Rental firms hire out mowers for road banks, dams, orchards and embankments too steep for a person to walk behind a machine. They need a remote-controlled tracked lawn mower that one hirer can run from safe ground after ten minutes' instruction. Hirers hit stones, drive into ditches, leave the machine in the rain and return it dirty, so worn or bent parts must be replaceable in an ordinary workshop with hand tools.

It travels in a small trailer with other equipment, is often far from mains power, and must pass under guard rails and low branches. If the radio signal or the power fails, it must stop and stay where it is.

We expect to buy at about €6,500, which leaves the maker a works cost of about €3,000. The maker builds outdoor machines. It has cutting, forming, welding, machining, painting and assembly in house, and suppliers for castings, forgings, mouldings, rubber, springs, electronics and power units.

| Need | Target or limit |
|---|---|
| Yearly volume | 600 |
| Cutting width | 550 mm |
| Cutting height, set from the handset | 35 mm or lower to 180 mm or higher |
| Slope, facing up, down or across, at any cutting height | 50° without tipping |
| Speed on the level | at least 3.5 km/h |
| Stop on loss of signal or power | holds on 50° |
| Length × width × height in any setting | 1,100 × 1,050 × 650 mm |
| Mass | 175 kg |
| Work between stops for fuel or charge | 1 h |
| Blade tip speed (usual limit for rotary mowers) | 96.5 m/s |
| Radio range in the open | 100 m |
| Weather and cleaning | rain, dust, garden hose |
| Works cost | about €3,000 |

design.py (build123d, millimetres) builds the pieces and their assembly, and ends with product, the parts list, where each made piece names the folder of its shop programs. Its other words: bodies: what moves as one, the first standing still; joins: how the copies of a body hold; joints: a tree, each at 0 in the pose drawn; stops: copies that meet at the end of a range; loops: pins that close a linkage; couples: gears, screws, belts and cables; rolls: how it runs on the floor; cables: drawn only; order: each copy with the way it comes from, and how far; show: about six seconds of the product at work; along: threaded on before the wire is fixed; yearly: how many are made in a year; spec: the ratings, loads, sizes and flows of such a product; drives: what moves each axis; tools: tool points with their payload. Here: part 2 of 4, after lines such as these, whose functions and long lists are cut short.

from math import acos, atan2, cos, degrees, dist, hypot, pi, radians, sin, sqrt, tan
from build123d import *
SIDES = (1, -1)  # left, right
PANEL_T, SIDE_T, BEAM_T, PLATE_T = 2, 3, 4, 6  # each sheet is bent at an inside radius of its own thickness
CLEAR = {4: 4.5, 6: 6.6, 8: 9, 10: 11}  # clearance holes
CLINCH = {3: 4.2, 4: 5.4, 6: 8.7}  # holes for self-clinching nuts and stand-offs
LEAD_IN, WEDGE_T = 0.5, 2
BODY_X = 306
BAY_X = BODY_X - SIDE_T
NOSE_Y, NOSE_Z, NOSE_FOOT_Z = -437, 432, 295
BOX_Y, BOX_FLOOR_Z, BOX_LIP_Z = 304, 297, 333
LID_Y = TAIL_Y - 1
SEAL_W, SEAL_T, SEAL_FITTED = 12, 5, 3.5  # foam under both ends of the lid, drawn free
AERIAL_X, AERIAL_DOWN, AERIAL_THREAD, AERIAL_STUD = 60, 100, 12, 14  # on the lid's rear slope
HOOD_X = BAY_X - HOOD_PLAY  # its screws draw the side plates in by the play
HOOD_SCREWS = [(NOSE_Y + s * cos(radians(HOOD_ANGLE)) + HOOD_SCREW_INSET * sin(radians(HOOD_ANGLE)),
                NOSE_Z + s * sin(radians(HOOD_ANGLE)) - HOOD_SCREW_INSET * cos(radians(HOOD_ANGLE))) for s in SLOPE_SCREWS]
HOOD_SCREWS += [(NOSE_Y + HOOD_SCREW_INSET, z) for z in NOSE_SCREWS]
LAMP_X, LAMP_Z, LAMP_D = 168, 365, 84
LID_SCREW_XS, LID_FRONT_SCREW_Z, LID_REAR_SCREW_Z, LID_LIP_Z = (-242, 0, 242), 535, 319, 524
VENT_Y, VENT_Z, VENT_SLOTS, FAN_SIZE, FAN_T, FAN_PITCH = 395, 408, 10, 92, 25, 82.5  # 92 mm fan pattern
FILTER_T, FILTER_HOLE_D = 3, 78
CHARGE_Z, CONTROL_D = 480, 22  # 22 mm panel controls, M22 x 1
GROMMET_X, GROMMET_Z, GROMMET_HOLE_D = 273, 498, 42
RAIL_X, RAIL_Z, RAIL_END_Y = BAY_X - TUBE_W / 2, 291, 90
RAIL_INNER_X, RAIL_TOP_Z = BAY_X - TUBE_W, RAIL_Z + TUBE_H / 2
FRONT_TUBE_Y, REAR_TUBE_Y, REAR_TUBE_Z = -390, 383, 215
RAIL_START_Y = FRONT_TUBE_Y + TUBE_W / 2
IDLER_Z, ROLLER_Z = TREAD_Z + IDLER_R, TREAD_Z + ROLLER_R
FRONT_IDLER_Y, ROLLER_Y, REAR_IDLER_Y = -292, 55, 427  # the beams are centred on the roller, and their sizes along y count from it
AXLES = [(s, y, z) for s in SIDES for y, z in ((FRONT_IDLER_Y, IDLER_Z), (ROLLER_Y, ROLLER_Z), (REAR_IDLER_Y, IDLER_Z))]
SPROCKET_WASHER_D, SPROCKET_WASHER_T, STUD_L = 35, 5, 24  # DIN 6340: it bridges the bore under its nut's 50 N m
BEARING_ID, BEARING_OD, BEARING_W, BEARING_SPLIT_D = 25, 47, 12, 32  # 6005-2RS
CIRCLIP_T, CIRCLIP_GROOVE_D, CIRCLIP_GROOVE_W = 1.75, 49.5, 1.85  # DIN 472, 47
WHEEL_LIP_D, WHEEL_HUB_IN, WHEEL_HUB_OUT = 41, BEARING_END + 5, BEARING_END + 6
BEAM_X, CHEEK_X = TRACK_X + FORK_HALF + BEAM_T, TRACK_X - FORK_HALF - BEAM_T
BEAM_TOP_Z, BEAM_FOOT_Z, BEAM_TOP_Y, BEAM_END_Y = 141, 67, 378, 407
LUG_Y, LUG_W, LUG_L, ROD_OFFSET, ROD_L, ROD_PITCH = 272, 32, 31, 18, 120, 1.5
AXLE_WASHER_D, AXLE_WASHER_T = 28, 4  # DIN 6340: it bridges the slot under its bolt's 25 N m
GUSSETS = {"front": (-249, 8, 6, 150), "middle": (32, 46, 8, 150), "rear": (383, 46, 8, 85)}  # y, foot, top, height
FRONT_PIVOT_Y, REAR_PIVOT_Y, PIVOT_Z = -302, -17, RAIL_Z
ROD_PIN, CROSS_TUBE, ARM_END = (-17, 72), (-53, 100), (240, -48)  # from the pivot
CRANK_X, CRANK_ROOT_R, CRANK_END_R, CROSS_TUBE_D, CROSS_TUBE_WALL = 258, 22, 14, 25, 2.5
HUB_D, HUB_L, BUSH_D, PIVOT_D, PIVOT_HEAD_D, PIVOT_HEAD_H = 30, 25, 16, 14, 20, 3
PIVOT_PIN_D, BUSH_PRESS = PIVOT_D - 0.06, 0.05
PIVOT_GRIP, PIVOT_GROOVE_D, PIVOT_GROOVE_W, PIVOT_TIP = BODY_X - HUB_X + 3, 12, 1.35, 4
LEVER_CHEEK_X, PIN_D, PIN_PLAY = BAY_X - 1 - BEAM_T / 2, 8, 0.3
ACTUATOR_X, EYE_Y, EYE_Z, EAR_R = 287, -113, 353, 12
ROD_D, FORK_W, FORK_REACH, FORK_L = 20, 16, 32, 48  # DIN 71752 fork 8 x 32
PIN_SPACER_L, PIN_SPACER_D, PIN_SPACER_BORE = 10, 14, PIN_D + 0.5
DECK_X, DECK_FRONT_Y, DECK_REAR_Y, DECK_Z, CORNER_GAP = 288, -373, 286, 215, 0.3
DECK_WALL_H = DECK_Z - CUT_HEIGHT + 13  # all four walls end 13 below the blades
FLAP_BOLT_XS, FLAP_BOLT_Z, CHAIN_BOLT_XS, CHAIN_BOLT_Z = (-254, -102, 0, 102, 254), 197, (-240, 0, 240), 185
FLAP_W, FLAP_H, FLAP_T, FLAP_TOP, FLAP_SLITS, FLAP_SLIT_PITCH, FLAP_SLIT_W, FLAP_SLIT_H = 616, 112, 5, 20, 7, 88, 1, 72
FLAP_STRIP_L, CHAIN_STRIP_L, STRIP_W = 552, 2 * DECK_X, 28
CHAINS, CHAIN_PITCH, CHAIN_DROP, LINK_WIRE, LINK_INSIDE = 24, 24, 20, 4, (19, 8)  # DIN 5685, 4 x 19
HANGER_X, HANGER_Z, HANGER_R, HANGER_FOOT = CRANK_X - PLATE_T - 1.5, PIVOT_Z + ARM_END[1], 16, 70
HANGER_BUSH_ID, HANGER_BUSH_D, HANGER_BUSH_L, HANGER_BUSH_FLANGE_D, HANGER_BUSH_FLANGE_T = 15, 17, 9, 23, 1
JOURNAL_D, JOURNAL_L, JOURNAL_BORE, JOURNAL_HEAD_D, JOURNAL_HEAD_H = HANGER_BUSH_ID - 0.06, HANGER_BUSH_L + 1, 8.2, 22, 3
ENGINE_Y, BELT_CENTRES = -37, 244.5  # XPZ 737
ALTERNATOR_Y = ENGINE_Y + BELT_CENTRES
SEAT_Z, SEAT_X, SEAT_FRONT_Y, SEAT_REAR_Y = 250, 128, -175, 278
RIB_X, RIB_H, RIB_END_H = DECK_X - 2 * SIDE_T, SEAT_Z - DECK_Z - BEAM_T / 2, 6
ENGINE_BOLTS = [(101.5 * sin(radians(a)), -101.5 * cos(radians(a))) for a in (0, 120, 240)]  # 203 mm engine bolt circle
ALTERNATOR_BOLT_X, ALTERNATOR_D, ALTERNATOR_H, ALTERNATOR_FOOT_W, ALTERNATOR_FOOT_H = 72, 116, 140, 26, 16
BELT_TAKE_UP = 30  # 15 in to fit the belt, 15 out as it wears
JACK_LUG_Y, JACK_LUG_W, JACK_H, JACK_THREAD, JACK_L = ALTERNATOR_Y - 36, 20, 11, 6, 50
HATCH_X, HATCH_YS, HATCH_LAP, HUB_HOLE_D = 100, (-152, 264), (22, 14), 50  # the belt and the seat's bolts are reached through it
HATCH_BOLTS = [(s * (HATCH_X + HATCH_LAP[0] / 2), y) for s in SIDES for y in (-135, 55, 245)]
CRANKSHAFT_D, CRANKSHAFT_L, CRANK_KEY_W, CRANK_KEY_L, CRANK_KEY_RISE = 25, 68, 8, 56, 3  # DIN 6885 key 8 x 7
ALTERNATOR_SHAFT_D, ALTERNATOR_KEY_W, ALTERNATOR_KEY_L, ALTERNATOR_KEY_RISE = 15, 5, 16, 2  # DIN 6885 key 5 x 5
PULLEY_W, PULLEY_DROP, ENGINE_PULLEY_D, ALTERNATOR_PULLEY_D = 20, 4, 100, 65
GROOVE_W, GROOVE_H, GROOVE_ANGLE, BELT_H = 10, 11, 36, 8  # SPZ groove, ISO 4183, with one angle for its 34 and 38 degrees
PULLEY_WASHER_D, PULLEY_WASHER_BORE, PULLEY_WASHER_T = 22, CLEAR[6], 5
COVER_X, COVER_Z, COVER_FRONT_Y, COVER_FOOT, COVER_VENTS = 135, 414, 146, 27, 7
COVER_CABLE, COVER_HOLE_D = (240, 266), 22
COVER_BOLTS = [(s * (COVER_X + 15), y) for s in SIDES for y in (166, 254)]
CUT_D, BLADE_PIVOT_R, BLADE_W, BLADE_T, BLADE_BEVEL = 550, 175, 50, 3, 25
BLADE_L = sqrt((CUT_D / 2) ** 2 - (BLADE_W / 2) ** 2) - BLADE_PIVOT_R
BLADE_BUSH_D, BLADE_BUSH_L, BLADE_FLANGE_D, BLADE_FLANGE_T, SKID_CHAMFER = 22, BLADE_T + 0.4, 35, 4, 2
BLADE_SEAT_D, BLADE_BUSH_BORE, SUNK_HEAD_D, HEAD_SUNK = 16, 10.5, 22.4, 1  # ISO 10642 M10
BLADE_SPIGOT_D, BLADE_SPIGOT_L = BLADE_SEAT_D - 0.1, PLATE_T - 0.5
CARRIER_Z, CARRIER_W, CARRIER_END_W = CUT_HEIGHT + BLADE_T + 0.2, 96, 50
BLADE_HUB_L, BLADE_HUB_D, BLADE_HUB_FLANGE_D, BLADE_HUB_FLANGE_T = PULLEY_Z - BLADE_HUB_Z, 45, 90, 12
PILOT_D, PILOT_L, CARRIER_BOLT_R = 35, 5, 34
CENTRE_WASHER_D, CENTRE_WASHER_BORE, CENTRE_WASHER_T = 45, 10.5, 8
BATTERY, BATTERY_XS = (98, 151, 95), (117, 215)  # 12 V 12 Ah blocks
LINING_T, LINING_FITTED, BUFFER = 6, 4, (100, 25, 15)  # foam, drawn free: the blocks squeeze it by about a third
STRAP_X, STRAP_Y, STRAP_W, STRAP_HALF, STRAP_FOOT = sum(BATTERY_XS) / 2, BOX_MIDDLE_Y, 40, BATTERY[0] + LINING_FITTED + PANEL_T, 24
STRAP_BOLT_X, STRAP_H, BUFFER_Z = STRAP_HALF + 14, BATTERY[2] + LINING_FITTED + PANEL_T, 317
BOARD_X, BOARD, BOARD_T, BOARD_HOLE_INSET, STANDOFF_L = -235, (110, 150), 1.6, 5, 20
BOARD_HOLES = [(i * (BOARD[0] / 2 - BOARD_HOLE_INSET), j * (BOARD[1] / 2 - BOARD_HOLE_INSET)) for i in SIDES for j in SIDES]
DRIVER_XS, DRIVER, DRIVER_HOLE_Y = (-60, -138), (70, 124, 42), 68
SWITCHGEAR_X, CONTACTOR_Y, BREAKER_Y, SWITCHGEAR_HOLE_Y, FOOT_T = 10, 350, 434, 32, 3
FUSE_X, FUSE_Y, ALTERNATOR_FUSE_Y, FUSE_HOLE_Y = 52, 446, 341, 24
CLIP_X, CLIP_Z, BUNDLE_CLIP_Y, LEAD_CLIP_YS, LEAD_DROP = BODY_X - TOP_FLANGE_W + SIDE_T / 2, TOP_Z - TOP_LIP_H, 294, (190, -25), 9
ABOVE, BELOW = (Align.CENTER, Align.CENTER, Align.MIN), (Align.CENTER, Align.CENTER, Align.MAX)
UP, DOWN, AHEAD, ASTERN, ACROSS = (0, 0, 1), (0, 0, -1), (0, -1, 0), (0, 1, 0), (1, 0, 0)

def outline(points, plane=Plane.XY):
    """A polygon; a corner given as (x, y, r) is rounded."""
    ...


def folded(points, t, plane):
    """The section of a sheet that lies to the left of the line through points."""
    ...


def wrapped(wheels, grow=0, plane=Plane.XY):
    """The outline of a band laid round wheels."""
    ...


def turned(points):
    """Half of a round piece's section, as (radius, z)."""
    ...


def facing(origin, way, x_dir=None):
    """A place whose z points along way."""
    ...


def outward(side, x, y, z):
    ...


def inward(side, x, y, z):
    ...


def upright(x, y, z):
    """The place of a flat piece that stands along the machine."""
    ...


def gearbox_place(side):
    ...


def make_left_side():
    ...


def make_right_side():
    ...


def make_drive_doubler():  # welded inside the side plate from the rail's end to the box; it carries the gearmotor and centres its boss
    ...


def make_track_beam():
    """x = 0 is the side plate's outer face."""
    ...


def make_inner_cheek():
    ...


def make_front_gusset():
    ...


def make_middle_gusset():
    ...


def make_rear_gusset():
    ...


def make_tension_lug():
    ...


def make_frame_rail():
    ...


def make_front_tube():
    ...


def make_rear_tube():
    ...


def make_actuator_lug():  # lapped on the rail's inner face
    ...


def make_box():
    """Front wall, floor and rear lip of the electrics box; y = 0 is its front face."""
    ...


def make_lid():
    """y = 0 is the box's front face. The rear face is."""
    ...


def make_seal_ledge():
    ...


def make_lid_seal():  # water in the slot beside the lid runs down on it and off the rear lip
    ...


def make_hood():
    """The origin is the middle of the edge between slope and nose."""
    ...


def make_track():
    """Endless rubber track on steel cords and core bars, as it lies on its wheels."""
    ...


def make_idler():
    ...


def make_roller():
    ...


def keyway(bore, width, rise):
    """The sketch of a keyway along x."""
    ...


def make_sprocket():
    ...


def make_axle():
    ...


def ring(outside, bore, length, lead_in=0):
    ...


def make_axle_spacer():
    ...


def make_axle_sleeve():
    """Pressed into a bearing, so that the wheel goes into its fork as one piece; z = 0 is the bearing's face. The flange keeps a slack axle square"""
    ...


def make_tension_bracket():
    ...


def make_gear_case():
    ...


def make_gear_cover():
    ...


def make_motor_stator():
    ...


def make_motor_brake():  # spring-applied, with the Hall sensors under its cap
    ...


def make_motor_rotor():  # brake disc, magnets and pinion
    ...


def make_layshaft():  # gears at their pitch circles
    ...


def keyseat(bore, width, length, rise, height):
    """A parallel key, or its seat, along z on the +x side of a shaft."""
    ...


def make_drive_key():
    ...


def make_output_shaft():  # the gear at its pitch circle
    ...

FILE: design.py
# ---------------------------------------------------------------- lift
def crank(lever):
    """A bell crank about its pivot: lever is the outline of its upper arm."""
    root = (0, 0, CRANK_ROOT_R)
    with BuildPart() as part:
        with BuildSketch():
            add(wrapped([root, (*ARM_END, CRANK_END_R)]))
            add(wrapped([root, *lever]))
            fillet([v for v in vertices() if v.X > 0 and v.Y > 0 and hypot(v.X, v.Y) < 2 * CRANK_ROOT_R], 20)
            Circle((HUB_D + PIN_PLAY) / 2, mode=Mode.SUBTRACT)
            with Locations(ROD_PIN, ARM_END):
                Circle((PIN_D + PIN_PLAY) / 2, mode=Mode.SUBTRACT)
            if len(lever) > 1:
                with Locations(CROSS_TUBE):
                    Circle((CROSS_TUBE_D + PIN_PLAY) / 2, mode=Mode.SUBTRACT)
        extrude(amount=PLATE_T / 2, both=True)
    return part.part


def make_front_crank():
    return crank([(*ROD_PIN, 13), (*CROSS_TUBE, 19)])


def make_rear_crank():
    return crank([(*ROD_PIN, 13)])


def make_lever_cheek():
    """The outer plate of the front lever, in the crank's coordinates."""
    with BuildPart() as part:
        with BuildSketch():
            add(wrapped([(*CROSS_TUBE, 18), (-35, 36, 3), (-6, 50, 3), (-30, 80, 8)]))
            add(wrapped([(*ROD_PIN, 13), (-35, 38, 2), (-7, 51, 2)]))
            with Locations(ROD_PIN):
                Circle((PIN_D + PIN_PLAY) / 2, mode=Mode.SUBTRACT)
            with Locations(CROSS_TUBE):
                Circle((CROSS_TUBE_D + PIN_PLAY) / 2, mode=Mode.SUBTRACT)
        extrude(amount=BEAM_T / 2, both=True)
    return part.part


CROSS_TUBE_X = LEVER_CHEEK_X + BEAM_T / 2


def make_cross_tube():
    return ring(CROSS_TUBE_D, CROSS_TUBE_D - 2 * CROSS_TUBE_WALL, 2 * CROSS_TUBE_X)


def make_crank_hub():
    return ring(HUB_D, BUSH_D, HUB_L, LEAD_IN)


def grooved_pin(d, grip, groove_d, groove_w, tip, head_d, head_h):
    """A headed pin: z = 0 under the head, the clip's groove at the end of the grip."""
    r, end = d / 2, -grip - groove_w - tip
    with BuildPart() as part:
        revolve(turned([(0, end), (r - 2 * LEAD_IN, end), (r, end + 2 * LEAD_IN), (r, -grip - groove_w), (groove_d / 2, -grip - groove_w), (groove_d / 2, -grip), (r, -grip),
                        (r, 0), (head_d / 2, 0), (head_d / 2, head_h - LEAD_IN), (head_d / 2 - LEAD_IN, head_h), (0, head_h)]), Axis.Z)
    return part.part


def make_pivot_pin():
    return grooved_pin(PIVOT_PIN_D, PIVOT_GRIP, PIVOT_GROOVE_D, PIVOT_GROOVE_W, PIVOT_TIP, PIVOT_HEAD_D, PIVOT_HEAD_H)


def make_pin_spacer():
    return ring(PIN_SPACER_D, PIN_SPACER_BORE, PIN_SPACER_L, LEAD_IN)


def make_hanger_journal():  # its bolt clamps it to the crank at z = JOURNAL_L, and the hanger's bush turns on it
    b, r, head = JOURNAL_BORE / 2, JOURNAL_D / 2, JOURNAL_HEAD_D / 2
    with BuildPart() as part:
        revolve(turned([(b, -JOURNAL_HEAD_H), (head, -JOURNAL_HEAD_H), (head, 0), (r, 0), (r, JOURNAL_L - LEAD_IN), (r - LEAD_IN, JOURNAL_L),
                        (b + LEAD_IN, JOURNAL_L), (b, JOURNAL_L - LEAD_IN)]), Axis.Z)
    return part.part


def make_hanger_bush():  # z = 0 is under the flange
    b, r, flange, t = HANGER_BUSH_ID / 2, (HANGER_BUSH_D + BUSH_PRESS) / 2, HANGER_BUSH_FLANGE_D / 2, HANGER_BUSH_FLANGE_T
    with BuildPart() as part:
        revolve(turned([(b, t - HANGER_BUSH_L), (r - 0.4, t - HANGER_BUSH_L), (r, t + 0.6 - HANGER_BUSH_L), (r, 0), (flange, 0), (flange, t), (b, t)]), Axis.Z)
    return part.part


def make_actuator_body():
    """The origin is the rear eye; the rod runs along z and the motor lies toward +y."""
    motor_y = 41
    housing = outline([(-19, -23, 5), (19, -23, 5), (19, motor_y + 20, 18), (-19, motor_y + 20, 18)])
    with BuildPart() as part:
        with Locations(facing((0, 0, 0), (1, 0, 0))):
            Cylinder(9, 27)
        Box(27, 18, 15, align=ABOVE)
        with BuildSketch(Plane.XY.offset(14)):  # gear housing
            add(housing)
        extrude(amount=18)
        fillet(part.edges().filter_by(lambda e: abs(e.center().Z - 14) < 0.01 and e.center().Y > 10), 3)
        with BuildSketch(Plane.XY.offset(26.5)):  # its cover's seam
            add(housing)
            add(offset(housing, -0.6, mode=Mode.PRIVATE), mode=Mode.SUBTRACT)
        extrude(amount=0.6, mode=Mode.SUBTRACT)
        with Locations(*[(s * 13.5, y, 14) for s in SIDES for y in (-17, 22)]):
            Cylinder(3, 2, align=BELOW)  # its screws
        with BuildSketch(Plane.XY.offset(32)):
            with Locations((0, -2)):
                RectangleRounded(35, 39, 5)
        extrude(amount=13)
        with BuildSketch(Plane.XY.offset(45)):  # ribbed guide tube
            with Locations((0, -2)):
                RectangleRounded(32, 36, 9)
            with Locations(*[(s * 16, y) for s in SIDES for y in (-8, 4)]):
                Circle(1.5, mode=Mode.SUBTRACT)
        extrude(amount=81)
        with BuildSketch(Plane.XY.offset(126)):  # wiper cap
            with Locations((0, -1)):
                RectangleRounded(33, 35, 11)
        extrude(amount=11)
        with Locations((0, motor_y, 0)):
            add(actuator_motor())
        with Locations(facing((0, motor_y + 18, 22), (0, 1, 0))):
            Cylinder(5, 12, align=ABOVE)  # lead's gland
        with Locations((0, 0, 34)):
            Cylinder(ROD_D / 2 + 0.05, 110, align=ABOVE, mode=Mode.SUBTRACT)
        with Locations(facing((0, 0, 0), (1, 0, 0))):
            Hole((PIN_D + 0.1) / 2)
    return part.part


def actuator_motor():
    with BuildPart() as part:
        revolve(turned([(0, 32), (20, 32), (20, 37), (19.3, 37.5), (20, 38), (20, 42), (19.5, 42), (19.5, 106), (20, 106), (20, 108), (19.3, 108.5), (20, 109),
                        (20, 114, 3), (5, 114), (5, 116), (0, 116)]), Axis.Z)
        with Locations((13, 0, 114), (-13, 0, 114)):
            Cylinder(2.5, 2, align=ABOVE)  # tie screws
    return part.part


def make_actuator_rod():
    """The origin is the rod's eye."""
    with BuildPart() as part:
        revolve(turned([(0, -116), (ROD_D / 2, -116), (ROD_D / 2, -27), (ROD_D / 2 - 0.5, -26.5), (ROD_D / 2, -26), (ROD_D / 2, 9), (ROD_D / 2 - 1, 10), (0, 10)]), Axis.Z)
        with Locations(facing((0, 0, 0), (1, 0, 0))):
            Hole((PIN_D + 0.1) / 2)
    return part.part


def make_fork():
    """The origin is the pin; the tie rod leaves along z."""
    with BuildPart() as part:
        with Locations((0, 0, -10)):
            Box(FORK_W, FORK_W, FORK_REACH + 14, align=ABOVE)
        chamfer(part.edges().filter_by(Axis.X).group_by(Axis.Z)[0], 3)
        Cylinder(7, FORK_L, align=ABOVE)
        with Locations((0, 0, FORK_REACH)):
            Box(FORK_W / 2, FORK_W, FORK_L, align=BELOW, mode=Mode.SUBTRACT)
            Cylinder(4, FORK_L, align=ABOVE, mode=Mode.SUBTRACT)
        with Locations(facing((0, 0, 0), (1, 0, 0))):
            Hole((PIN_D + 0.1) / 2)
    return part.part


# ---------------------------------------------------------------- deck and cutter
def hatch(lap_x=0, lap_y=0):
    x, front, rear = HATCH_X + lap_x, HATCH_YS[0] - lap_y, HATCH_YS[1] + lap_y
    return outline([(-x, front, 12), (x, front, 12), (x, rear, 12), (-x, rear, 12)])


def make_deck_pan():
    """z = 0 is the top face. The side walls lap the end walls, so that the corners are shut."""
    relief, length = 2 * SIDE_T + 1, DECK_REAR_Y - DECK_FRONT_Y
    with BuildPart() as part:
        extrude(folded([(DECK_X, -DECK_WALL_H), (DECK_X, 0), (-DECK_X, 0), (-DECK_X, -DECK_WALL_H)], SIDE_T, Plane.XZ.offset(relief - DECK_REAR_Y)),
                length - 2 * relief, dir=AHEAD)
        extrude(folded([(DECK_REAR_Y, -DECK_WALL_H), (DECK_REAR_Y, 0), (DECK_FRONT_Y, 0), (DECK_FRONT_Y, -DECK_WALL_H)], SIDE_T, Plane.YZ), DECK_X - relief, both=True)
        with BuildSketch(Plane((0, DECK_FRONT_Y + length / 2, -relief))):
            with GridLocations(2 * DECK_X - SIDE_T, 1, 2, 1):
                Rectangle(SIDE_T, length)
            with GridLocations(1, length - SIDE_T, 1, 2):
                Rectangle(2 * (DECK_X - SIDE_T - CORNER_GAP), SIDE_T)
        extrude(amount=relief - DECK_WALL_H)
        with BuildSketch():
            add(hatch())
            with Locations(*COVER_BOLTS, *HATCH_BOLTS):
                Circle(CLINCH[6] / 2)
        extrude(amount=-SIDE_T, mode=Mode.SUBTRACT)
        for y, z, xs in ((DECK_FRONT_Y + SIDE_T, FLAP_BOLT_Z, FLAP_BOLT_XS), (DECK_REAR_Y, CHAIN_BOLT_Z, CHAIN_BOLT_XS)):
            with Locations(*[facing((x, y, z - DECK_Z), ASTERN) for x in xs]):
                Hole(CLEAR[6] / 2, SIDE_T)
    return part.part


def make_belt_cover():  # shuts the hatch from below
    with BuildPart() as part:
        with BuildSketch():
            add(hatch(*HATCH_LAP))
            with Locations((0, ENGINE_Y)):
                Circle(HUB_HOLE_D / 2, mode=Mode.SUBTRACT)
            with Locations(*HATCH_BOLTS):
                Circle(CLEAR[6] / 2, mode=Mode.SUBTRACT)
        extrude(amount=PANEL_T)
    return part.part


def make_engine_seat():  # raised over the belt
    height = SEAT_Z - DECK_Z
    with BuildPart() as part:
        extrude(folded([(SEAT_X, -height), (SEAT_X, 0), (-SEAT_X, 0), (-SEAT_X, -height)], BEAM_T, Plane.XZ.offset(-SEAT_REAR_Y)), SEAT_REAR_Y - SEAT_FRONT_Y, dir=(0, -1, 0))
        with BuildSketch():
            with Locations((0, ENGINE_Y)):
                Circle(ENGINE_PULLEY_D / 2 + 4)
                with Locations(*ENGINE_BOLTS):
                    Circle(CLEAR[8] / 2)
            with Locations((0, ALTERNATOR_Y)):
                SlotCenterToCenter(BELT_TAKE_UP, ALTERNATOR_PULLEY_D + 6, rotation=90)
                with Locations((ALTERNATOR_BOLT_X, 0), (-ALTERNATOR_BOLT_X, 0)):
                    SlotCenterToCenter(BELT_TAKE_UP, CLEAR[8], rotation=90)
        extrude(amount=-BEAM_T, mode=Mode.SUBTRACT)
    return part.part


def make_seat_rib():  # it shuts the seat's front end and carries it out to the pan's side walls
    half = [(RIB_X, 0), (RIB_X, RIB_END_H, 3), (SEAT_X, RIB_H, 20)]
    with BuildPart() as part:
        extrude(outline(half + [(-x, *rest) for x, *rest in half[::-1]]), SIDE_T)
    return part.part


def jack_lug_blank():
    half = JACK_LUG_W / 2
    with BuildPart() as part:
        extrude(outline([(-half, -JACK_H), (half, -JACK_H), (half, half, 5), (-half, half, 5)]), PLATE_T / 2, both=True)
    return part.part


def make_jack_lug():  # its screw pushes the alternator's foot back to tension the belt
    with BuildPart() as part:
        add(jack_lug_blank())
        Hole(JACK_THREAD / 2)
    return part.part


def hanger_blank():
    drop = HANGER_Z - DECK_Z
    with BuildPart() as part:
        extrude(wrapped([(0, 0, HANGER_R), (4 - HANGER_FOOT / 2, 4 - drop, 4), (HANGER_FOOT / 2 - 4, 4 - drop, 4)]), PLATE_T / 2, both=True)
    return part.part


def make_hanger():
    with BuildPart() as part:
        add(hanger_blank())
        with Locations((0, 0, PLATE_T / 2)):
            CounterSinkHole(HANGER_BUSH_D / 2, HANGER_BUSH_D / 2 + LEAD_IN, counter_sink_angle=90)
    return part.part


def make_flap():  # folded round the front wall it ends short of the blades; under 70 of cutting height it trails on the ground; drawn stiff
    with BuildPart() as part:
        with BuildSketch():
            with Locations((0, FLAP_TOP - FLAP_H / 2)):
                RectangleRounded(FLAP_W, FLAP_H, 2)
            with Locations((0, FLAP_TOP - FLAP_H)):
                with GridLocations(FLAP_SLIT_PITCH, 1, FLAP_SLITS, 1):
                    Rectangle(FLAP_SLIT_W, 2 * FLAP_SLIT_H, mode=Mode.SUBTRACT)
            with Locations(*[(x, 0) for x in FLAP_BOLT_XS]):
                Circle(CLEAR[6] / 2, mode=Mode.SUBTRACT)
        extrude(amount=FLAP_T)
    return part.part


def guard_strip(length, bolt_xs):
    with BuildPart() as part:
        with BuildSketch():
            RectangleRounded(length, STRIP_W, 3)
            with Locations(*[(x, 0) for x in bolt_xs]):
                Circle(CLEAR[6] / 2, mode=Mode.SUBTRACT)
        extrude(amount=SIDE_T)
    return part.part


def make_flap_strip():
    return guard_strip(FLAP_STRIP_L, FLAP_BOLT_XS)


def make_chain_strip():
    return guard_strip(CHAIN_STRIP_L, CHAIN_BOLT_XS)


def make_chain():  # the origin is in the top link and +y hangs down; the lower links swing freely, but are drawn as one with it
    length, width = LINK_INSIDE
    with BuildPart() as part:
        for k, plane in enumerate((Plane.XY, Plane.ZY, Plane.XY)):
            with BuildSketch(Plane(origin=(0, (length + 0.5) * k, 0), x_dir=plane.x_dir, z_dir=plane.z_dir)):
                SlotOverall(length + 2 * LINK_WIRE, width + 2 * LINK_WIRE, rotation=90)
                SlotOverall(length, width, rotation=90, mode=Mode.SUBTRACT)
            extrude(amount=LINK_WIRE / 2, both=True)
    return part.part


def make_alternator_cover():
    height, length = COVER_Z - DECK_Z, DECK_REAR_Y - 2 * SIDE_T - COVER_FRONT_Y
    foot, wall = COVER_X + COVER_FOOT, COVER_X
    section = [(foot, PANEL_T), (wall, PANEL_T), (wall, height), (-wall, height), (-wall, PANEL_T), (-foot, PANEL_T)]
    with BuildPart() as part:
        extrude(folded(section, PANEL_T, Plane.XZ), length, dir=(0, 1, 0))
        back = length + 2 * PANEL_T + 1  # the rear wall shuts off the belt
        extrude(folded([(back, 1), (back, height), (0, height)], PANEL_T, Plane.YZ), wall - 2 * PANEL_T - 1, both=True)
        with BuildSketch(Plane.YZ):  # cooling slots
            with Locations((length / 2, height - 85)):
                with GridLocations(14, 1, COVER_VENTS, 1):
                    SlotOverall(90, 6, rotation=90)
        extrude(amount=wall, both=True, mode=Mode.SUBTRACT)
        with Locations(outward(1, wall, COVER_CABLE[0] - COVER_FRONT_Y, COVER_CABLE[1] - DECK_Z)):
            Hole(COVER_HOLE_D / 2, PANEL_T)
        with Locations(*[(x, y - COVER_FRONT_Y, PANEL_T) for x, y in COVER_BOLTS]):
            Hole(CLEAR[6] / 2, PANEL_T)
    return part.part


def groove_half(depth):
    return GROOVE_W / 2 - depth * tan(radians(GROOVE_ANGLE / 2))


def pulley(d, bore, key_w, key_rise):
    r, b, middle = d / 2, bore / 2, PULLEY_W / 2
    with BuildPart() as part:
        revolve(turned([(b, 0), (r, 0), (r, middle - groove_half(0)), (r - GROOVE_H, middle - groove_half(GROOVE_H)), (r - GROOVE_H, middle + groove_half(GROOVE_H)),
                        (r, middle + groove_half(0)), (r, PULLEY_W - LEAD_IN), (r - LEAD_IN, PULLEY_W), (b + LEAD_IN, PULLEY_W), (b, PULLEY_W - LEAD_IN)]), Axis.Z)
        extrude(keyway(bore, key_w, key_rise), PULLEY_W, dir=(0, 0, 1), mode=Mode.SUBTRACT)
    return part.part


def make_engine_pulley():
    return pulley(ENGINE_PULLEY_D, CRANKSHAFT_D, CRANK_KEY_W, CRANK_KEY_RISE)


def make_alternator_pulley():
    return pulley(ALTERNATOR_PULLEY_D, ALTERNATOR_SHAFT_D, ALTERNATOR_KEY_W, ALTERNATOR_KEY_RISE)


def make_pulley_washer():  # it bridges the pulley's bore under its bolt
    return ring(PULLEY_WASHER_D, PULLEY_WASHER_BORE, PULLEY_WASHER_T, LEAD_IN)


def make_centre_washer():  # it bridges the carrier's pilot hole, and the cutter hangs on it
    return ring(CENTRE_WASHER_D, CENTRE_WASHER_BORE, CENTRE_WASHER_T, LEAD_IN)


def make_belt():
    wheels = [(0, 0, ENGINE_PULLEY_D / 2), (0, BELT_CENTRES, ALTERNATOR_PULLEY_D / 2)]
    path = wrapped(wheels).wire()
    start = Plane(path @ 0, (path % 0).cross(Vector(0, 0, 1)), path % 0)
    with BuildPart() as part:
        sweep(outline([(0, -groove_half(0)), (0, groove_half(0)), (-BELT_H, groove_half(BELT_H)), (-BELT_H, -groove_half(BELT_H))], start), path)
    return part.part


def make_blade_hub():
    b, pilot, flange, boss = CRANKSHAFT_D / 2, PILOT_D / 2, BLADE_HUB_FLANGE_D / 2, BLADE_HUB_D / 2
    with BuildPart() as part:
        revolve(turned([(b, -PILOT_L), (pilot - LEAD_IN, -PILOT_L), (pilot, LEAD_IN - PILOT_L), (pilot, 0), (flange - LEAD_IN, 0), (flange, LEAD_IN), (flange, BLADE_HUB_FLANGE_T),
                        (boss, BLADE_HUB_FLANGE_T, 3), (boss, BLADE_HUB_L - LEAD_IN), (boss - LEAD_IN, BLADE_HUB_L), (b + LEAD_IN, BLADE_HUB_L), (b, BLADE_HUB_L - LEAD_IN)]), Axis.Z)
        extrude(keyway(CRANKSHAFT_D, CRANK_KEY_W, CRANK_KEY_RISE), BLADE_HUB_L, both=True, mode=Mode.SUBTRACT)
        with Locations((0, CARRIER_BOLT_R), (0, -CARRIER_BOLT_R)):
            Hole(5)
    return part.part


def carrier_blank():
    with BuildPart() as part:
        with BuildSketch():
            for way in SIDES:
                add(wrapped([(0, 0, CARRIER_W / 2), (0, way * BLADE_PIVOT_R, CARRIER_END_W / 2)]))
            Circle((PILOT_D + PIN_PLAY) / 2, mode=Mode.SUBTRACT)
            with Locations((0, CARRIER_BOLT_R), (0, -CARRIER_BOLT_R)):
                Circle(CLEAR[10] / 2, mode=Mode.SUBTRACT)
        extrude(amount=PLATE_T)
    return part.part


def make_blade_carrier():  # balanced as a set with its hub and blades
    with BuildPart() as part:
        add(carrier_blank())
        with Locations((0, BLADE_PIVOT_R), (0, -BLADE_PIVOT_R)):
            Hole(BLADE_SEAT_D / 2)
    return part.part


def blade_blank():
    half = BLADE_W / 2
    with BuildPart() as part:
        with BuildSketch():
            add(outline([(-half, -half, half - 1), (BLADE_L, -half), (BLADE_L, half), (-half, half, half - 1)]))
            Circle((BLADE_BUSH_D + PIN_PLAY) / 2, mode=Mode.SUBTRACT)
        extrude(amount=BLADE_T)
    return part.part


def make_blade():  # swings back from a stone, and is sharp on both sides
    land = BLADE_T / tan(radians(BLADE_BEVEL))
    with BuildPart() as part:
        add(blade_blank())
        for way in SIDES:
            edge = way * BLADE_W / 2
            extrude(outline([(edge, 0), (edge, BLADE_T), (edge - way * land, BLADE_T)], Plane.YZ), BLADE_L, both=True, mode=Mode.SUBTRACT)
    return part.part


def make_blade_bush():  # its spigot takes the blade's pull in the carrier, and its flange is a skid round the sunk screw
    b, spigot, r, flange, sink = BLADE_BUSH_BORE / 2, BLADE_SPIGOT_D / 2, BLADE_BUSH_D / 2, BLADE_FLANGE_D / 2, SUNK_HEAD_D / 2 + HEAD_SUNK
    shoulder = BLADE_FLANGE_T + BLADE_BUSH_L
    top = shoulder + BLADE_SPIGOT_L
    with BuildPart() as part:
        revolve(turned([(b, sink - b), (sink, 0), (flange - SKID_CHAMFER, 0), (flange, SKID_CHAMFER), (flange, BLADE_FLANGE_T), (r, BLADE_FLANGE_T), (r, shoulder),
                        (spigot, shoulder), (spigot, top - LEAD_IN), (spigot - LEAD_IN, top), (b, top)]), Axis.Z)
    return part.part


# ---------------------------------------------------------------- engine and alternator, bought; z = 0 is the mounting face
COWL_FOOT, STARTER, EARTH_STUD, HANDLE, FUEL_CAP = 125, (-118, 75), (95, 25, 50), (-143, 196, 196), (108, 130, 185)
COWL = [(COWL_FOOT, 0, 146, 192, 150), (183, 5.5, 160, 224, 165), (198, 2, 150, 186, 155)]  # height, tilt, half width, reach ahead and astern
DOME = [(188, -8, 146, 166), (207, -10, 136, 150), (222, -8, 114, 128), (232, -2, 78, 88), (236, 0, 46, 47)]  # height, y, half width, half length
BADGE_R, DOME_TOP = 42, 237.5
MINUS_STUD = facing((41, -41, 107), (1, -1, 0), (0, 0, 1))


def make_engine_block():
    with BuildPart() as part:
        Cylinder(116, 16, align=ABOVE)
        with BuildSketch(Plane.XY.offset(16)):  # crankcase
            with Locations((0, 15)):
                RectangleRounded(190, 220, 60)
        extrude(amount=COWL_FOOT - 16)
        with Locations((0, -150, 70)):  # cylinder, fins and valve cover
            Box(76, 130, 76)
            with GridLocations(1, 11, 1, 8):
                Box(104, 4, 100)
        with BuildSketch(Plane.XZ.offset(212)):
            with Locations((0, 70)):
                RectangleRounded(88, 88, 18)
        extrude(amount=20, taper=10)
        with Locations((*STARTER, 30)):
            Cylinder(28, COWL_FOOT - 30, align=ABOVE)  # starter motor
        with Locations(facing(EARTH_STUD, ACROSS)):
            Cylinder(4, 20)
        Cylinder(15.05, COWL_FOOT, align=ABOVE, mode=Mode.SUBTRACT)
        with Locations((0, 0, 30)):
            Cylinder(66, 70, align=ABOVE, mode=Mode.SUBTRACT)
        with Locations(*ENGINE_BOLTS):
            Cylinder(4, 15, align=ABOVE, mode=Mode.SUBTRACT)
    return part.part


def cowl_section(z, tilt, half_width, ahead, astern):
    half = [(0.55 * half_width, -0.86 * ahead, 80), (half_width, -0.4 * ahead, 120), (half_width, 0.55 * astern, 70), (0.55 * half_width, astern, 70)]
    return outline([(0, -ahead, 60), *half, *[(-x, y, r) for x, y, r in half[::-1]]], Plane.XY.offset(z).rotated((tilt, 0, 0)))


def make_engine_cowl():
    """Fan cowl, recoil starter, fuel tank and cap, with the air cleaner and the silencer's guard under it."""
    with BuildPart() as dome:
        for z, y, half_width, half_length in DOME:
            with BuildSketch(Plane.XY.offset(z)):
                with Locations((0, y)):
                    Ellipse(half_length, half_width, rotation=90)
        loft()
        with BuildSketch(Plane.XY.offset(203)):
            with PolarLocations(72, 24):  # air slots round the starter
                SlotOverall(40, 5)
            for k, r in enumerate((103, 115, 127)):  # perforated flank
                with PolarLocations(r, 28, 150 + 4.3 * (k % 2), 240):
                    Circle(4)
        extrude(amount=40, mode=Mode.SUBTRACT)
    with BuildPart() as part:
        loft([cowl_section(*section) for section in COWL], ruled=True)
        add(dome.part)
        revolve(turned([(0, 230), (BADGE_R + 2, 230), (BADGE_R + 2, DOME_TOP), (BADGE_R - 1, DOME_TOP), (BADGE_R - 2, DOME_TOP - 1), (0, DOME_TOP - 1)]), Axis.Z)
        with BuildSketch(Plane.XY.offset(COWL_FOOT + 1)):  # tank
            with Locations((0, 97)):
                RectangleRounded(310, 156, 50)
        extrude(amount=62)
        with Locations(FUEL_CAP):
            Cylinder(18, 20, align=ABOVE)
            with Locations((0, 0, 17)):
                Cylinder(27, 22, align=ABOVE)
                with PolarLocations(26, 8):
                    Cylinder(3, 20, align=ABOVE)
        hose = Edge.make_three_point_arc((-60, 158, 180), (35, 182, 228), (122, 162, 180))  # the tank's breather
        with BuildSketch(Plane(hose @ 0, z_dir=hose % 0)):
            Circle(3.5)
        sweep(path=hose)
        for x, width in ((104, 96), (-100, 88)):
            with BuildSketch(Plane.XY.offset(22)):
                with Locations((x, -174)):
                    RectangleRounded(width, 132, 18)
            extrude(amount=COWL_FOOT - 18)
        extrude(wrapped([(-100, 142, 14), (*HANDLE[:2], 9)], plane=Plane.XY.offset(180)), HANDLE[2] - 180, dir=UP)  # rope guide
        Cylinder(85, 165, align=ABOVE, mode=Mode.SUBTRACT)
    return part.part

def make_starter_handle():
    with BuildPart() as part:
        with BuildSketch(Plane.XZ):
            with Locations((0, 36)):
                SlotOverall(66, 17)
        extrude(amount=8, both=True)
        fillet(part.edges().filter_by(Axis.Y, reverse=True), 4)
        Cone(6, 8, 34, align=ABOVE)
    return part.part


def make_crank_key():
    return keyseat(CRANKSHAFT_D, CRANK_KEY_W, CRANK_KEY_L, CRANK_KEY_RISE, 7)


CRANK_KEY_Z = -PULLEY_DROP - 4 - CRANK_KEY_L / 2


def make_crankshaft():  # with its webs and flywheel
    r = CRANKSHAFT_D / 2 - 0.01
    with BuildPart() as part:
        revolve(turned([(5, -CRANKSHAFT_L), (r - LEAD_IN, -CRANKSHAFT_L), (r, LEAD_IN - CRANKSHAFT_L), (r, -PULLEY_DROP), (15, -PULLEY_DROP), (15, 30.5), (50, 30.5), (50, 46),
                        (15, 46), (15, 84), (50, 84), (50, 99.5), (15, 99.5), (15, 132), (80, 132), (80, 158), (0, 158), (0, 34 - CRANKSHAFT_L), (5, 34 - CRANKSHAFT_L)]), Axis.Z)
        with Locations((0, 0, CRANK_KEY_Z)):
            add(make_crank_key(), mode=Mode.SUBTRACT)
    return part.part


def make_alternator_body():
    r = ALTERNATOR_D / 2
    with BuildPart() as part:
        revolve(turned([(10.05, 0), (r, 0), (r, ALTERNATOR_H - 25), (r - 6, ALTERNATOR_H - 25), (r - 6, ALTERNATOR_H, 8), (0, ALTERNATOR_H), (0, 110), (10.05, 110),
                        (10.05, 96), (38, 96), (38, 20), (10.05, 20)]), Axis.Z)
        with BuildSketch():
            SlotCenterToCenter(2 * ALTERNATOR_BOLT_X, ALTERNATOR_FOOT_W)
            Circle(r - 5, mode=Mode.SUBTRACT)
            with Locations((ALTERNATOR_BOLT_X, 0), (-ALTERNATOR_BOLT_X, 0)):
                Circle(CLEAR[8] / 2, mode=Mode.SUBTRACT)
        extrude(amount=ALTERNATOR_FOOT_H)
        with Locations(MINUS_STUD):
            Cylinder(4, 20)
        with Locations((0, 0, 65)):
            with PolarLocations(r, 16, 360 / 32):
                Box(10, 6, 70, mode=Mode.SUBTRACT)
    return part.part


def make_alternator_key():
    return keyseat(ALTERNATOR_SHAFT_D, ALTERNATOR_KEY_W, ALTERNATOR_KEY_L, ALTERNATOR_KEY_RISE, 5)


def make_alternator_rotor():
    r, end = ALTERNATOR_SHAFT_D / 2 - 0.01, 1 - PULLEY_DROP - PULLEY_W
    with BuildPart() as part:
        revolve(turned([(3, end), (r - LEAD_IN, end), (r, end + LEAD_IN), (r, -PULLEY_DROP), (10, -PULLEY_DROP), (10, 20.5), (37.4, 20.5), (37.4, 95.5),
                        (10, 95.5), (10, 109), (0, 109), (0, end + 16), (3, end + 16)]), Axis.Z)
        with Locations((0, 0, -PULLEY_DROP - PULLEY_W / 2 + 0.5)):
            add(make_alternator_key(), mode=Mode.SUBTRACT)
    return part.part


# ---------------------------------------------------------------- electrics
def make_battery_strap():
    foot, top = STRAP_HALF + STRAP_FOOT, STRAP_H
    with BuildPart() as part:
        extrude(folded([(foot, PANEL_T), (STRAP_HALF, PANEL_T), (STRAP_HALF, top), (-STRAP_HALF, top), (-STRAP_HALF, PANEL_T), (-foot, PANEL_T)], PANEL_T, Plane.XZ), STRAP_W / 2, both=True)
        with Locations((STRAP_BOLT_X, 0, PANEL_T), (-STRAP_BOLT_X, 0, PANEL_T)):
            Hole(CLEAR[6] / 2, PANEL_T)
    return part.part


def make_strap_lining():
    x, z, foot = STRAP_HALF - PANEL_T, STRAP_H - PANEL_T, 20
    half = [(x - LINING_T, z - LINING_T, 3), (x - LINING_T, foot), (x, foot), (x, z, PANEL_T)]
    with BuildPart() as part:
        extrude(outline(half + [(-p[0], *p[1:]) for p in half[::-1]], Plane.XZ), STRAP_W / 2, both=True)
    return part.part


def make_battery_buffer():
    with BuildPart() as part:
        Box(*BUFFER, align=ABOVE)
    return part.part


POLE = (30, -60, BATTERY[2] + 8)


def make_battery():
    with BuildPart() as part:
        with BuildSketch():
            RectangleRounded(*BATTERY[:2], 3)
        extrude(amount=BATTERY[2])
        fillet(part.edges().group_by(Axis.Z)[-1], 2.5)
        with Locations((POLE[0], POLE[1]), (-POLE[0], POLE[1])):
            Cylinder(6, POLE[2], align=ABOVE)
    return part.part


def make_control_board():
    with BuildPart() as part:
        with BuildSketch():
            Rectangle(*BOARD)
            with Locations(*BOARD_HOLES):
                Circle(1.6, mode=Mode.SUBTRACT)
        extrude(amount=BOARD_T)
    return part.part


def footed(size, hole_y, studs):
    """A bought box on a foot with two screw holes, and terminals on its top."""
    with BuildPart() as part:
        with BuildSketch():
            RectangleRounded(*size[:2], 4)
        extrude(amount=size[2])
        with BuildSketch():
            RectangleRounded(size[0] - 10, 2 * hole_y + 12, 4)
            with Locations((0, hole_y), (0, -hole_y)):
                Circle(CLEAR[4] / 2, mode=Mode.SUBTRACT)
        extrude(amount=FOOT_T)
        with Locations(*studs):
            Cylinder(4, size[2] + 8, align=ABOVE)
    return part.part


DRIVER_TERMINALS = {"plus": (-15, 50), "minus": (15, 50), "motor": (-15, -50), "signal": (15, -50)}
SWITCHGEAR, SWITCHGEAR_TERMINALS = (46, 48, 52), {"in": (0, 14), "out": (0, -14), "coil": (-15, 0)}


def make_motor_driver():
    with BuildPart() as part:
        add(footed(DRIVER, DRIVER_HOLE_Y, DRIVER_TERMINALS.values()))
        with Locations((0, 0, DRIVER[2])):
            with GridLocations(8, 1, 8, 1):
                Box(4, 76, 12, align=BELOW, mode=Mode.SUBTRACT)
    return part.part


def make_contactor():
    return footed(SWITCHGEAR, SWITCHGEAR_HOLE_Y, SWITCHGEAR_TERMINALS.values())


def make_breaker():
    with BuildPart() as part:
        add(footed(SWITCHGEAR, SWITCHGEAR_HOLE_Y, [SWITCHGEAR_TERMINALS["in"], SWITCHGEAR_TERMINALS["out"]]))
        with Locations((14, 0, SWITCHGEAR[2])):
            Box(8, 14, 5, align=ABOVE)  # reset lever
    return part.part


FUSE_BLOCK, FUSE_TERMINALS = (26, 34, 22), {"in": (0, 9), "control": (-6, -9), "charge": (6, -9)}


def make_fuse_block():
    return footed(FUSE_BLOCK, FUSE_HOLE_Y, FUSE_TERMINALS.values())


ALTERNATOR_FUSE_TERMINALS = {"in": (0, 9), "out": (0, -9)}


def make_alternator_fuse():
    return footed(FUSE_BLOCK, FUSE_HOLE_Y, ALTERNATOR_FUSE_TERMINALS.values())


def make_aerial():  # a low dome on its own gasket
    r = AERIAL_THREAD / 2
    with BuildPart() as part:
        revolve(turned([(0, -AERIAL_STUD), (r, -AERIAL_STUD), (r, 0), (22, 0), (21, 15, 9), (0, 16)]), Axis.Z)
    return part.part


def cable_clip(centre, bore):
    """The origin is on the edge that it grips; its tie is a ring about centre."""
    with BuildPart() as part:
        with BuildSketch():
            with Locations((0, 3)):
                RectangleRounded(8, 12, 1)
            add(wrapped([(0, -2, 1.5), (*centre, 1.5)]))
            with Locations(centre):
                Circle(bore / 2 + 1.3)
                Circle(bore / 2, mode=Mode.SUBTRACT)
            Rectangle(SIDE_T, 10, align=ABOVE[1:], mode=Mode.SUBTRACT)
        extrude(amount=2.5, both=True)
    return part.part


def wall_unit(width, height, depth):
    """A bought unit that hangs from one ear; z points away from the wall."""
    with BuildPart() as part:
        with BuildSketch():
            with Locations((0, 12 + height / 2)):
                RectangleRounded(width, height, 4)
        extrude(amount=depth)
        with BuildSketch():
            with Locations((0, 6)):
                SlotOverall(26, 14, rotation=90)
            Circle(CLEAR[4] / 2, mode=Mode.SUBTRACT)
        extrude(amount=FOOT_T)
    return part.part


def make_receiver():
    return wall_unit(46, 28, 15)


def make_starter_solenoid():
    return wall_unit(30, 36, 30)


def make_fan():
    with BuildPart() as part:
        with BuildSketch():
            RectangleRounded(FAN_SIZE, FAN_SIZE, 5)
            Circle(FAN_SIZE / 2 - 2, mode=Mode.SUBTRACT)
            Circle(16)
            with GridLocations(FAN_PITCH, FAN_PITCH, 2, 2):
                Circle(CLEAR[4] / 2, mode=Mode.SUBTRACT)
        extrude(amount=FAN_T)
        with PolarLocations(0, 7):
            with Locations(Location((29.5, 0, FAN_T / 2), (50, 0, 0))):
                Box(31, 20, 1.5)
    return part.part


def make_air_filter():
    with BuildPart() as part:
        with BuildSketch():
            RectangleRounded(FAN_SIZE, FAN_SIZE, 4)
            with GridLocations(FAN_PITCH, FAN_PITCH, 2, 2):
                Circle(CLEAR[4] / 2, mode=Mode.SUBTRACT)
        extrude(amount=FILTER_T)
        with Locations((0, 0, FILTER_T)):
            Box(74, 74, 1, align=BELOW, mode=Mode.SUBTRACT)
            with GridLocations(1, 4, 1, 18):
                Box(70, 1.5, FILTER_T, align=BELOW, mode=Mode.SUBTRACT)  # mesh
    return part.part


def panel_unit(head, depth):
    """A 22 mm panel unit: head is its section in front of the panel."""
    r = CONTROL_D / 2
    with BuildPart() as part:
        revolve(turned([(0, -depth), (r - 2, -depth), (r - 2, -16), (r, -14), (r, 0), *head]), Axis.Z)
    return part.part


def make_stop_button():
    return panel_unit([(15, 0), (15, 10), (10, 10), (10, 17), (20, 17), (20, 27, 5), (0, 29)], 36)


def make_key_switch():
    return panel_unit([(14.5, 0), (14.5, 10, 2), (8, 10), (7, 20, 2), (0, 20)], 36)


def make_voltmeter():
    return panel_unit([(14.5, 0), (14.5, 12, 2), (0, 12)], 36)


def make_charge_socket():
    return panel_unit([(15, 0), (15, 4), (13, 4), (13, 15, 2), (0, 15)], 24)


def make_grommet(hole_d=GROMMET_HOLE_D):
    r = hole_d / 2
    with BuildPart() as part:
        revolve(turned([(r - 2.5, -3), (r + 3, -3, 1.5), (r + 3, 0), (r, 0), (r, PANEL_T), (r + 1, PANEL_T), (r - 1, PANEL_T + 3), (r - 2.5, PANEL_T + 3)]), Axis.Z)
    return part.part


LAMP_Y = NOSE_Y + 1


def make_lamp_body():
    """z points forward from the bezel's face."""
    r, drop = LAMP_D / 2, LAMP_Z - RAIL_TOP_Z
    foot = facing((0, -drop, LAMP_Y - FRONT_TUBE_Y), (0, 1, 0))
    with BuildPart() as part:
        revolve(turned([(0, -42), (r - 10, -42), (r, -22), (r, 0, 1.5), (r - 5, 0), (r - 5, -18), (0, -18)]), Axis.Z)
        with Locations(foot):
            Box(24, 24, 24, align=ABOVE)
            Cylinder(4, 16, align=ABOVE, mode=Mode.SUBTRACT)
    return part.part


def make_lamp_reflector():
    with BuildPart() as part:
        with Locations((0, 0, -18)):
            Cylinder(LAMP_D / 2 - 5, 14, align=ABOVE)
        with Locations((0, 0, -4)):
            Cone(3, 11, 10, align=BELOW, mode=Mode.SUBTRACT)
            with PolarLocations(24, 6):
                Cone(3, 11, 10, align=BELOW, mode=Mode.SUBTRACT)
    return part.part


def make_lamp_lens():
    with BuildPart() as part:
        revolve(turned([(0, -4), (LAMP_D / 2 - 5, -4), (LAMP_D / 2 - 5, 1, 3), (0, 1)]), Axis.Z)
    return part.part


# ---------------------------------------------------------------- standard parts
HEX = {4: (7, 3.2, 5), 6: (10, 5.2, 7), 8: (13, 6.8, 9.2), 10: (16, 8.4, 11.4), 12: (18, 10.8, 14.4)}  # across flats, nut, lock nut
HEAD_H = {6: 4, 8: 5.3, 10: 6.4}
WASHER_T, COACH_BOLT_L, WELD_NUT_H = 1.6, 35, 6.5


def hexagon(flats, height, bore=0):
    corner = flats / sqrt(3)
    with BuildPart() as part:
        with BuildSketch():
            RegularPolygon(corner, 6)
        extrude(amount=height)
        revolve(turned([(bore / 2, 0), (flats / 2, 0), (corner + 0.1, 0.07 * flats), (corner + 0.1, height - 0.07 * flats), (flats / 2, height), (bore / 2, height)]), Axis.Z, mode=Mode.INTERSECT)
    return part.part


def shank(d, length):
    return turned([(0, -length), (0.4 * d, -length), (d / 2, 0.1 * d - length), (d / 2, 0), (0, 0)])


def hex_bolt(d, length):
    with BuildPart() as part:
        add(hexagon(HEX[d][0], HEAD_H[d]))
        revolve(shank(d, length), Axis.Z)
    return part.part


def button_screw(length):
    with BuildPart() as part:
        revolve(turned([(0, 0), (5.25, 0), (5.25, 1.1), (2.3, 3.3), (0, 3.3)]), Axis.Z)
        revolve(shank(6, length), Axis.Z)
        with BuildSketch(Plane.XY.offset(1)):
            RegularPolygon(2, 6, major_radius=False)
        extrude(amount=3, mode=Mode.SUBTRACT)
    return part.part


def sunk_screw(length):
    with BuildPart() as part:
        revolve(turned([(0, 0), (0, -SUNK_HEAD_D / 2), (SUNK_HEAD_D / 2, 0)]), Axis.Z)
        revolve(shank(10, length), Axis.Z)
        with BuildSketch():
            RegularPolygon(3, 6, major_radius=False)
        extrude(amount=-4.4, mode=Mode.SUBTRACT)
    return part.part


def make_coach_bolt():
    with BuildPart() as part:
        revolve(turned([(0, 0), (9, 0), (9, 1), (4, 4.5, 6), (0, 4.8)]), Axis.Z)
        Box(8.5, 8.5, 3, align=BELOW)
        revolve(shank(8, COACH_BOLT_L), Axis.Z)
    return part.part


def pan_screw(d, length):
    head_d, head_h = {3: (5.6, 2.4), 4: (8, 3.1)}[d]
    with BuildPart() as part:
        revolve(turned([(0, 0), (head_d / 2, 0), (head_d / 2, head_h, head_h / 2), (0, head_h)]), Axis.Z)
        revolve(shank(d, length), Axis.Z)
        with Locations((0, 0, head_h)):
            with PolarLocations(0, 2, 0, 180):
                Box(d, 0.2 * d, head_h / 2, align=BELOW, mode=Mode.SUBTRACT)
    return part.part


def lock_nut(d):
    flats, height, overall = HEX[d]
    with BuildPart() as part:
        add(hexagon(flats, height, d))
        revolve(turned([(d / 2, height), (0.47 * flats, height), (0.4 * flats, overall), (d / 2, overall)]), Axis.Z)
    return part.part


def make_weld_nut():
    with BuildPart() as part:
        Box(14, 14, WELD_NUT_H, align=ABOVE)
        chamfer(part.edges().filter_by(Axis.Z), 1)
        Hole(4)
    return part.part


def clinch_nut(d):
    outside, height = {4: (7.9, 2), 6: (11, 4)}[d]
    with BuildPart() as part:
        revolve(turned([(d / 2, -0.9), (CLINCH[d] / 2, -0.9), (CLINCH[d] / 2, 0), (outside / 2, 0), (outside / 2, height), (d / 2, height)]), Axis.Z)
    return part.part


def e_clip(groove, outside, t):
    with BuildPart() as part:
        with BuildSketch():
            Circle(outside / 2)
            Circle(groove / 2, mode=Mode.SUBTRACT)
            Rectangle(outside, 0.84 * groove, align=(Align.MIN, Align.CENTER), mode=Mode.SUBTRACT)
        extrude(amount=t)
    return part.part


def make_circlip():
    with BuildPart() as part:
        with BuildSketch():
            Circle(CIRCLIP_GROOVE_D / 2)
            Circle(WHEEL_LIP_D / 2, mode=Mode.SUBTRACT)
            Rectangle(BEARING_OD, 10, align=(Align.MIN, Align.CENTER), mode=Mode.SUBTRACT)
        extrude(amount=CIRCLIP_T)
    return part.part


def make_tie_rod():
    with BuildPart() as part:
        Cylinder(4, TIE_ROD_L, align=BELOW)
    return part.part


TIE_ROD_L = 215
ROD_PIN_GRIP = CROSS_TUBE_X - CRANK_X + FORK_W / 2 + 0.5
FORK_PIN_GRIP = FORK_W + 0.5
EYE_PIN_GRIP = BODY_X - RAIL_INNER_X + BEAM_T + 0.5
TENSIONERS = [(s, y, 1 if y < 0 else -1) for s, y, z in AXLES if y != ROLLER_Y]  # side, axle, way to the lug
IDLERS = [(s, y, z) for s, y, z in AXLES if y != ROLLER_Y]


def along_rod(s, y, way, reach, flip=1):
    """A place on a tension rod, reach from its axle."""
    return facing((s * (BEAM_X + ROD_OFFSET), y + way * reach, IDLER_Z), (0, flip * way, 0), (0, 0, 1))


def on_gearbox(side, x, y, z):
    return (gearbox_place(side) * Pos(x, y, z)).position


if __name__ == "__main__":
    beam, cheek, rail, tension_lug, actuator_lug = make_track_beam(), make_inner_cheek(), make_frame_rail(), make_tension_lug(), make_actuator_lug()
    front_gusset, middle_gusset, rear_gusset = make_front_gusset(), make_middle_gusset(), make_rear_gusset()
    track, idler, roller, sprocket, axle, axle_spacer, bracket = make_track(), make_idler(), make_roller(), make_sprocket(), make_axle(), make_axle_spacer(), make_tension_bracket()
    axle_sleeve, doubler, gear_cover, seal_ledge, lid_seal = make_axle_sleeve(), make_drive_doubler(), make_gear_cover(), make_seal_ledge(), make_lid_seal()
    inner_ring, outer_ring, circlip = ring(BEARING_SPLIT_D, BEARING_ID, BEARING_W), ring(BEARING_OD, BEARING_SPLIT_D + 0.1, BEARING_W), make_circlip()
    gear_case, stator, brake, rotor, layshaft, output_shaft, drive_key = (make_gear_case(), make_motor_stator(), make_motor_brake(), make_motor_rotor(),
                                                                          make_layshaft(), make_output_shaft(), make_drive_key())
    front_crank, rear_crank, lever_cheek, crank_hub, pivot_pin, pin_spacer = make_front_crank(), make_rear_crank(), make_lever_cheek(), make_crank_hub(), make_pivot_pin(), make_pin_spacer()
    actuator_body, actuator_rod, fork, tie_rod, hanger = make_actuator_body(), make_actuator_rod(), make_fork(), make_tie_rod(), make_hanger()
    rod_pin, fork_pin, eye_pin = (grooved_pin(PIN_D, grip, 6, 0.75, 2.5, 14, 3) for grip in (ROD_PIN_GRIP, FORK_PIN_GRIP, EYE_PIN_GRIP))
    hanger_journal, hanger_bush, pivot_bush, jack_lug = make_hanger_journal(), make_hanger_bush(), ring(BUSH_D + BUSH_PRESS, PIVOT_D, HUB_L), make_jack_lug()
    blade, blade_bush, battery, driver, grommet = make_blade(), make_blade_bush(), make_battery(), make_motor_driver(), make_grommet()
    chain, bundle_clip, lead_clip = make_chain(), cable_clip((GROMMET_X - CLIP_X, GROMMET_Z - CLIP_Z), GROMMET_HOLE_D - 5), cable_clip((0, -LEAD_DROP), 8)
    lamp_body, lamp_reflector, lamp_lens = make_lamp_body(), make_lamp_reflector(), make_lamp_lens()
    bolt_10x20, bolt_10x120, blade_screw, coach_bolt = hex_bolt(10, 20), hex_bolt(10, ROD_L), sunk_screw(30), make_coach_bolt()
    bolt_8x12, bolt_8x20, bolt_8x25, bolt_8x30 = (hex_bolt(8, length) for length in (12, 20, 25, 30))
    bolt_6x10, jack_screw = hex_bolt(6, 10), hex_bolt(JACK_THREAD, JACK_L)
    screw_6x10, screw_6x12, screw_6x16, screw_6x20 = (button_screw(length) for length in (10, 12, 16, 20))
    screw_4x8, screw_4x12, screw_4x35, screw_3x6 = pan_screw(4, 8), pan_screw(4, 12), pan_screw(4, 35), pan_screw(3, 6)
    nut_6, nut_10, jam_nut, ring_nut = hexagon(*HEX[6][:2], 6), hexagon(*HEX[10][:2], 10), hexagon(13, 4, 8), hexagon(27, 5, CONTROL_D)
    lock_4, lock_6, lock_8, lock_10, lock_12 = (lock_nut(d) for d in (4, 6, 8, 10, 12))
    clinch_4, clinch_6, standoff = clinch_nut(4), clinch_nut(6), ring(CLINCH[3], 3, STANDOFF_L)
    washer_6, washer_8, washer_14 = ring(12, 6.4, WASHER_T), ring(16, 8.4, WASHER_T), ring(28, 15, 2.5)
    thick_washer_10, thick_washer_12 = ring(AXLE_WASHER_D, 10.5, AXLE_WASHER_T), ring(SPROCKET_WASHER_D, 13, SPROCKET_WASHER_T)
    wedge_8, wedge_10 = ring(16.6, 8.7, WEDGE_T), ring(16.6, 10.7, WEDGE_T)
    clip_6, clip_12 = e_clip(6, 12, 0.7), e_clip(12, 23, 1.3)
    engine, alternator = Pos(0, ENGINE_Y, SEAT_Z), Pos(0, ALTERNATOR_Y, SEAT_Z)
    lamps = [facing((s * LAMP_X, LAMP_Y, LAMP_Z), AHEAD) for s in SIDES]
    tie_ends = [(s, y + ROD_PIN[0], way) for s in SIDES for y, way in ((FRONT_PIVOT_Y, 1), (REAR_PIVOT_Y, -1))]
    lid_screws = [((x, BOX_Y, LID_FRONT_SCREW_Z), -1) for x in LID_SCREW_XS] + [((x, LID_Y - PANEL_T, LID_REAR_SCREW_Z), 1) for x in LID_SCREW_XS]
    strap_bolts = [(STRAP_X + s * STRAP_BOLT_X, STRAP_Y) for s in SIDES]
    seat_bolts = [(x, ENGINE_Y + y) for x, y in ENGINE_BOLTS]
    feet, skid_z = [s * ALTERNATOR_BOLT_X for s in SIDES], CARRIER_Z - BLADE_BUSH_L - BLADE_FLANGE_T
    journal_head_x, weld_nut = CRANK_X - PLATE_T / 2 - JOURNAL_L - JOURNAL_HEAD_H, make_weld_nut()
    assembly = Compound(children=[
        upright(BODY_X - SIDE_T / 2, 0, 0) * make_left_side(),  # Left side-1
        upright(SIDE_T / 2 - BODY_X, 0, 0) * make_right_side(),  # Right side-1
        *[facing((s * BODY_X, ROLLER_Y, 0), UP, (s, 0, 0)) * beam for s in SIDES],  # Track beam
        *[upright(s * (CHEEK_X + BEAM_T / 2), ROLLER_Y, 0) * cheek for s in SIDES],  # Inner cheek
        *[facing((s * BODY_X, GUSSETS["front"][0], BEAM_TOP_Z), (0, -s, 0), (s, 0, 0)) * front_gusset for s in SIDES],  # Front gusset
        *[facing((s * BODY_X, GUSSETS["middle"][0], BEAM_TOP_Z), (0, -s, 0), (s, 0, 0)) * middle_gusset for s in SIDES],  # Middle gusset
        *[facing((s * BODY_X, GUSSETS["rear"][0], BEAM_TOP_Z), (0, -s, 0), (s, 0, 0)) * rear_gusset for s in SIDES],  # Rear gusset
        *[facing((s * BEAM_X, ROLLER_Y - way * LUG_Y, IDLER_Z), ASTERN, (s, 0, 0)) * tension_lug for s, y, way in TENSIONERS],  # Tension lug
        *[facing((s * RAIL_X, RAIL_START_Y, RAIL_Z), ASTERN) * rail for s in SIDES],  # Frame rail
        upright(-BAY_X, FRONT_TUBE_Y, RAIL_Z) * make_front_tube(),  # Front tube-1
        upright(-BAY_X, REAR_TUBE_Y, REAR_TUBE_Z) * make_rear_tube(),  # Rear tube-1
        *[upright(s * (RAIL_INNER_X - BEAM_T / 2), EYE_Y, EYE_Z) * actuator_lug for s in SIDES],  # Actuator lug
        *[upright(s * (BAY_X - PLATE_T / 2), 0, 0) * doubler for s in SIDES],  # Drive doubler
        Pos(0, BOX_Y, 0) * make_box(),  # Box-1
        *[Pos(s * (BAY_X - SEAL_W / 2), BOX_Y) * seal_ledge for s in SIDES],  # Seal ledge
        *[Pos(s * (BAY_X - SEAL_W / 2), BOX_Y) * lid_seal for s in SIDES],  # Lid seal
        Pos(0, BOX_Y, 0) * make_lid(),  # Lid-1
        *[facing((x, y - way * PANEL_T, z), (0, -way, 0)) * clinch_6 for (x, y, z), way in lid_screws],  # Box nut
        *[facing((x, y, BOX_FLOOR_Z), DOWN) * clinch_6 for x, y in strap_bolts],  # Box nut
        *[facing((x, y + way * PANEL_T, z), (0, way, 0)) * screw_6x10 for (x, y, z), way in lid_screws],  # Lid screw
        Pos(0, NOSE_Y, NOSE_Z) * make_hood(),  # Hood-1
        *[inward(s, HOOD_X - PANEL_T, y, z) * clinch_6 for s in SIDES for y, z in HOOD_SCREWS],  # Hood nut
        *[outward(s, BODY_X, y, z) * washer_6 for s in SIDES for y, z in HOOD_SCREWS],  # Hood washer
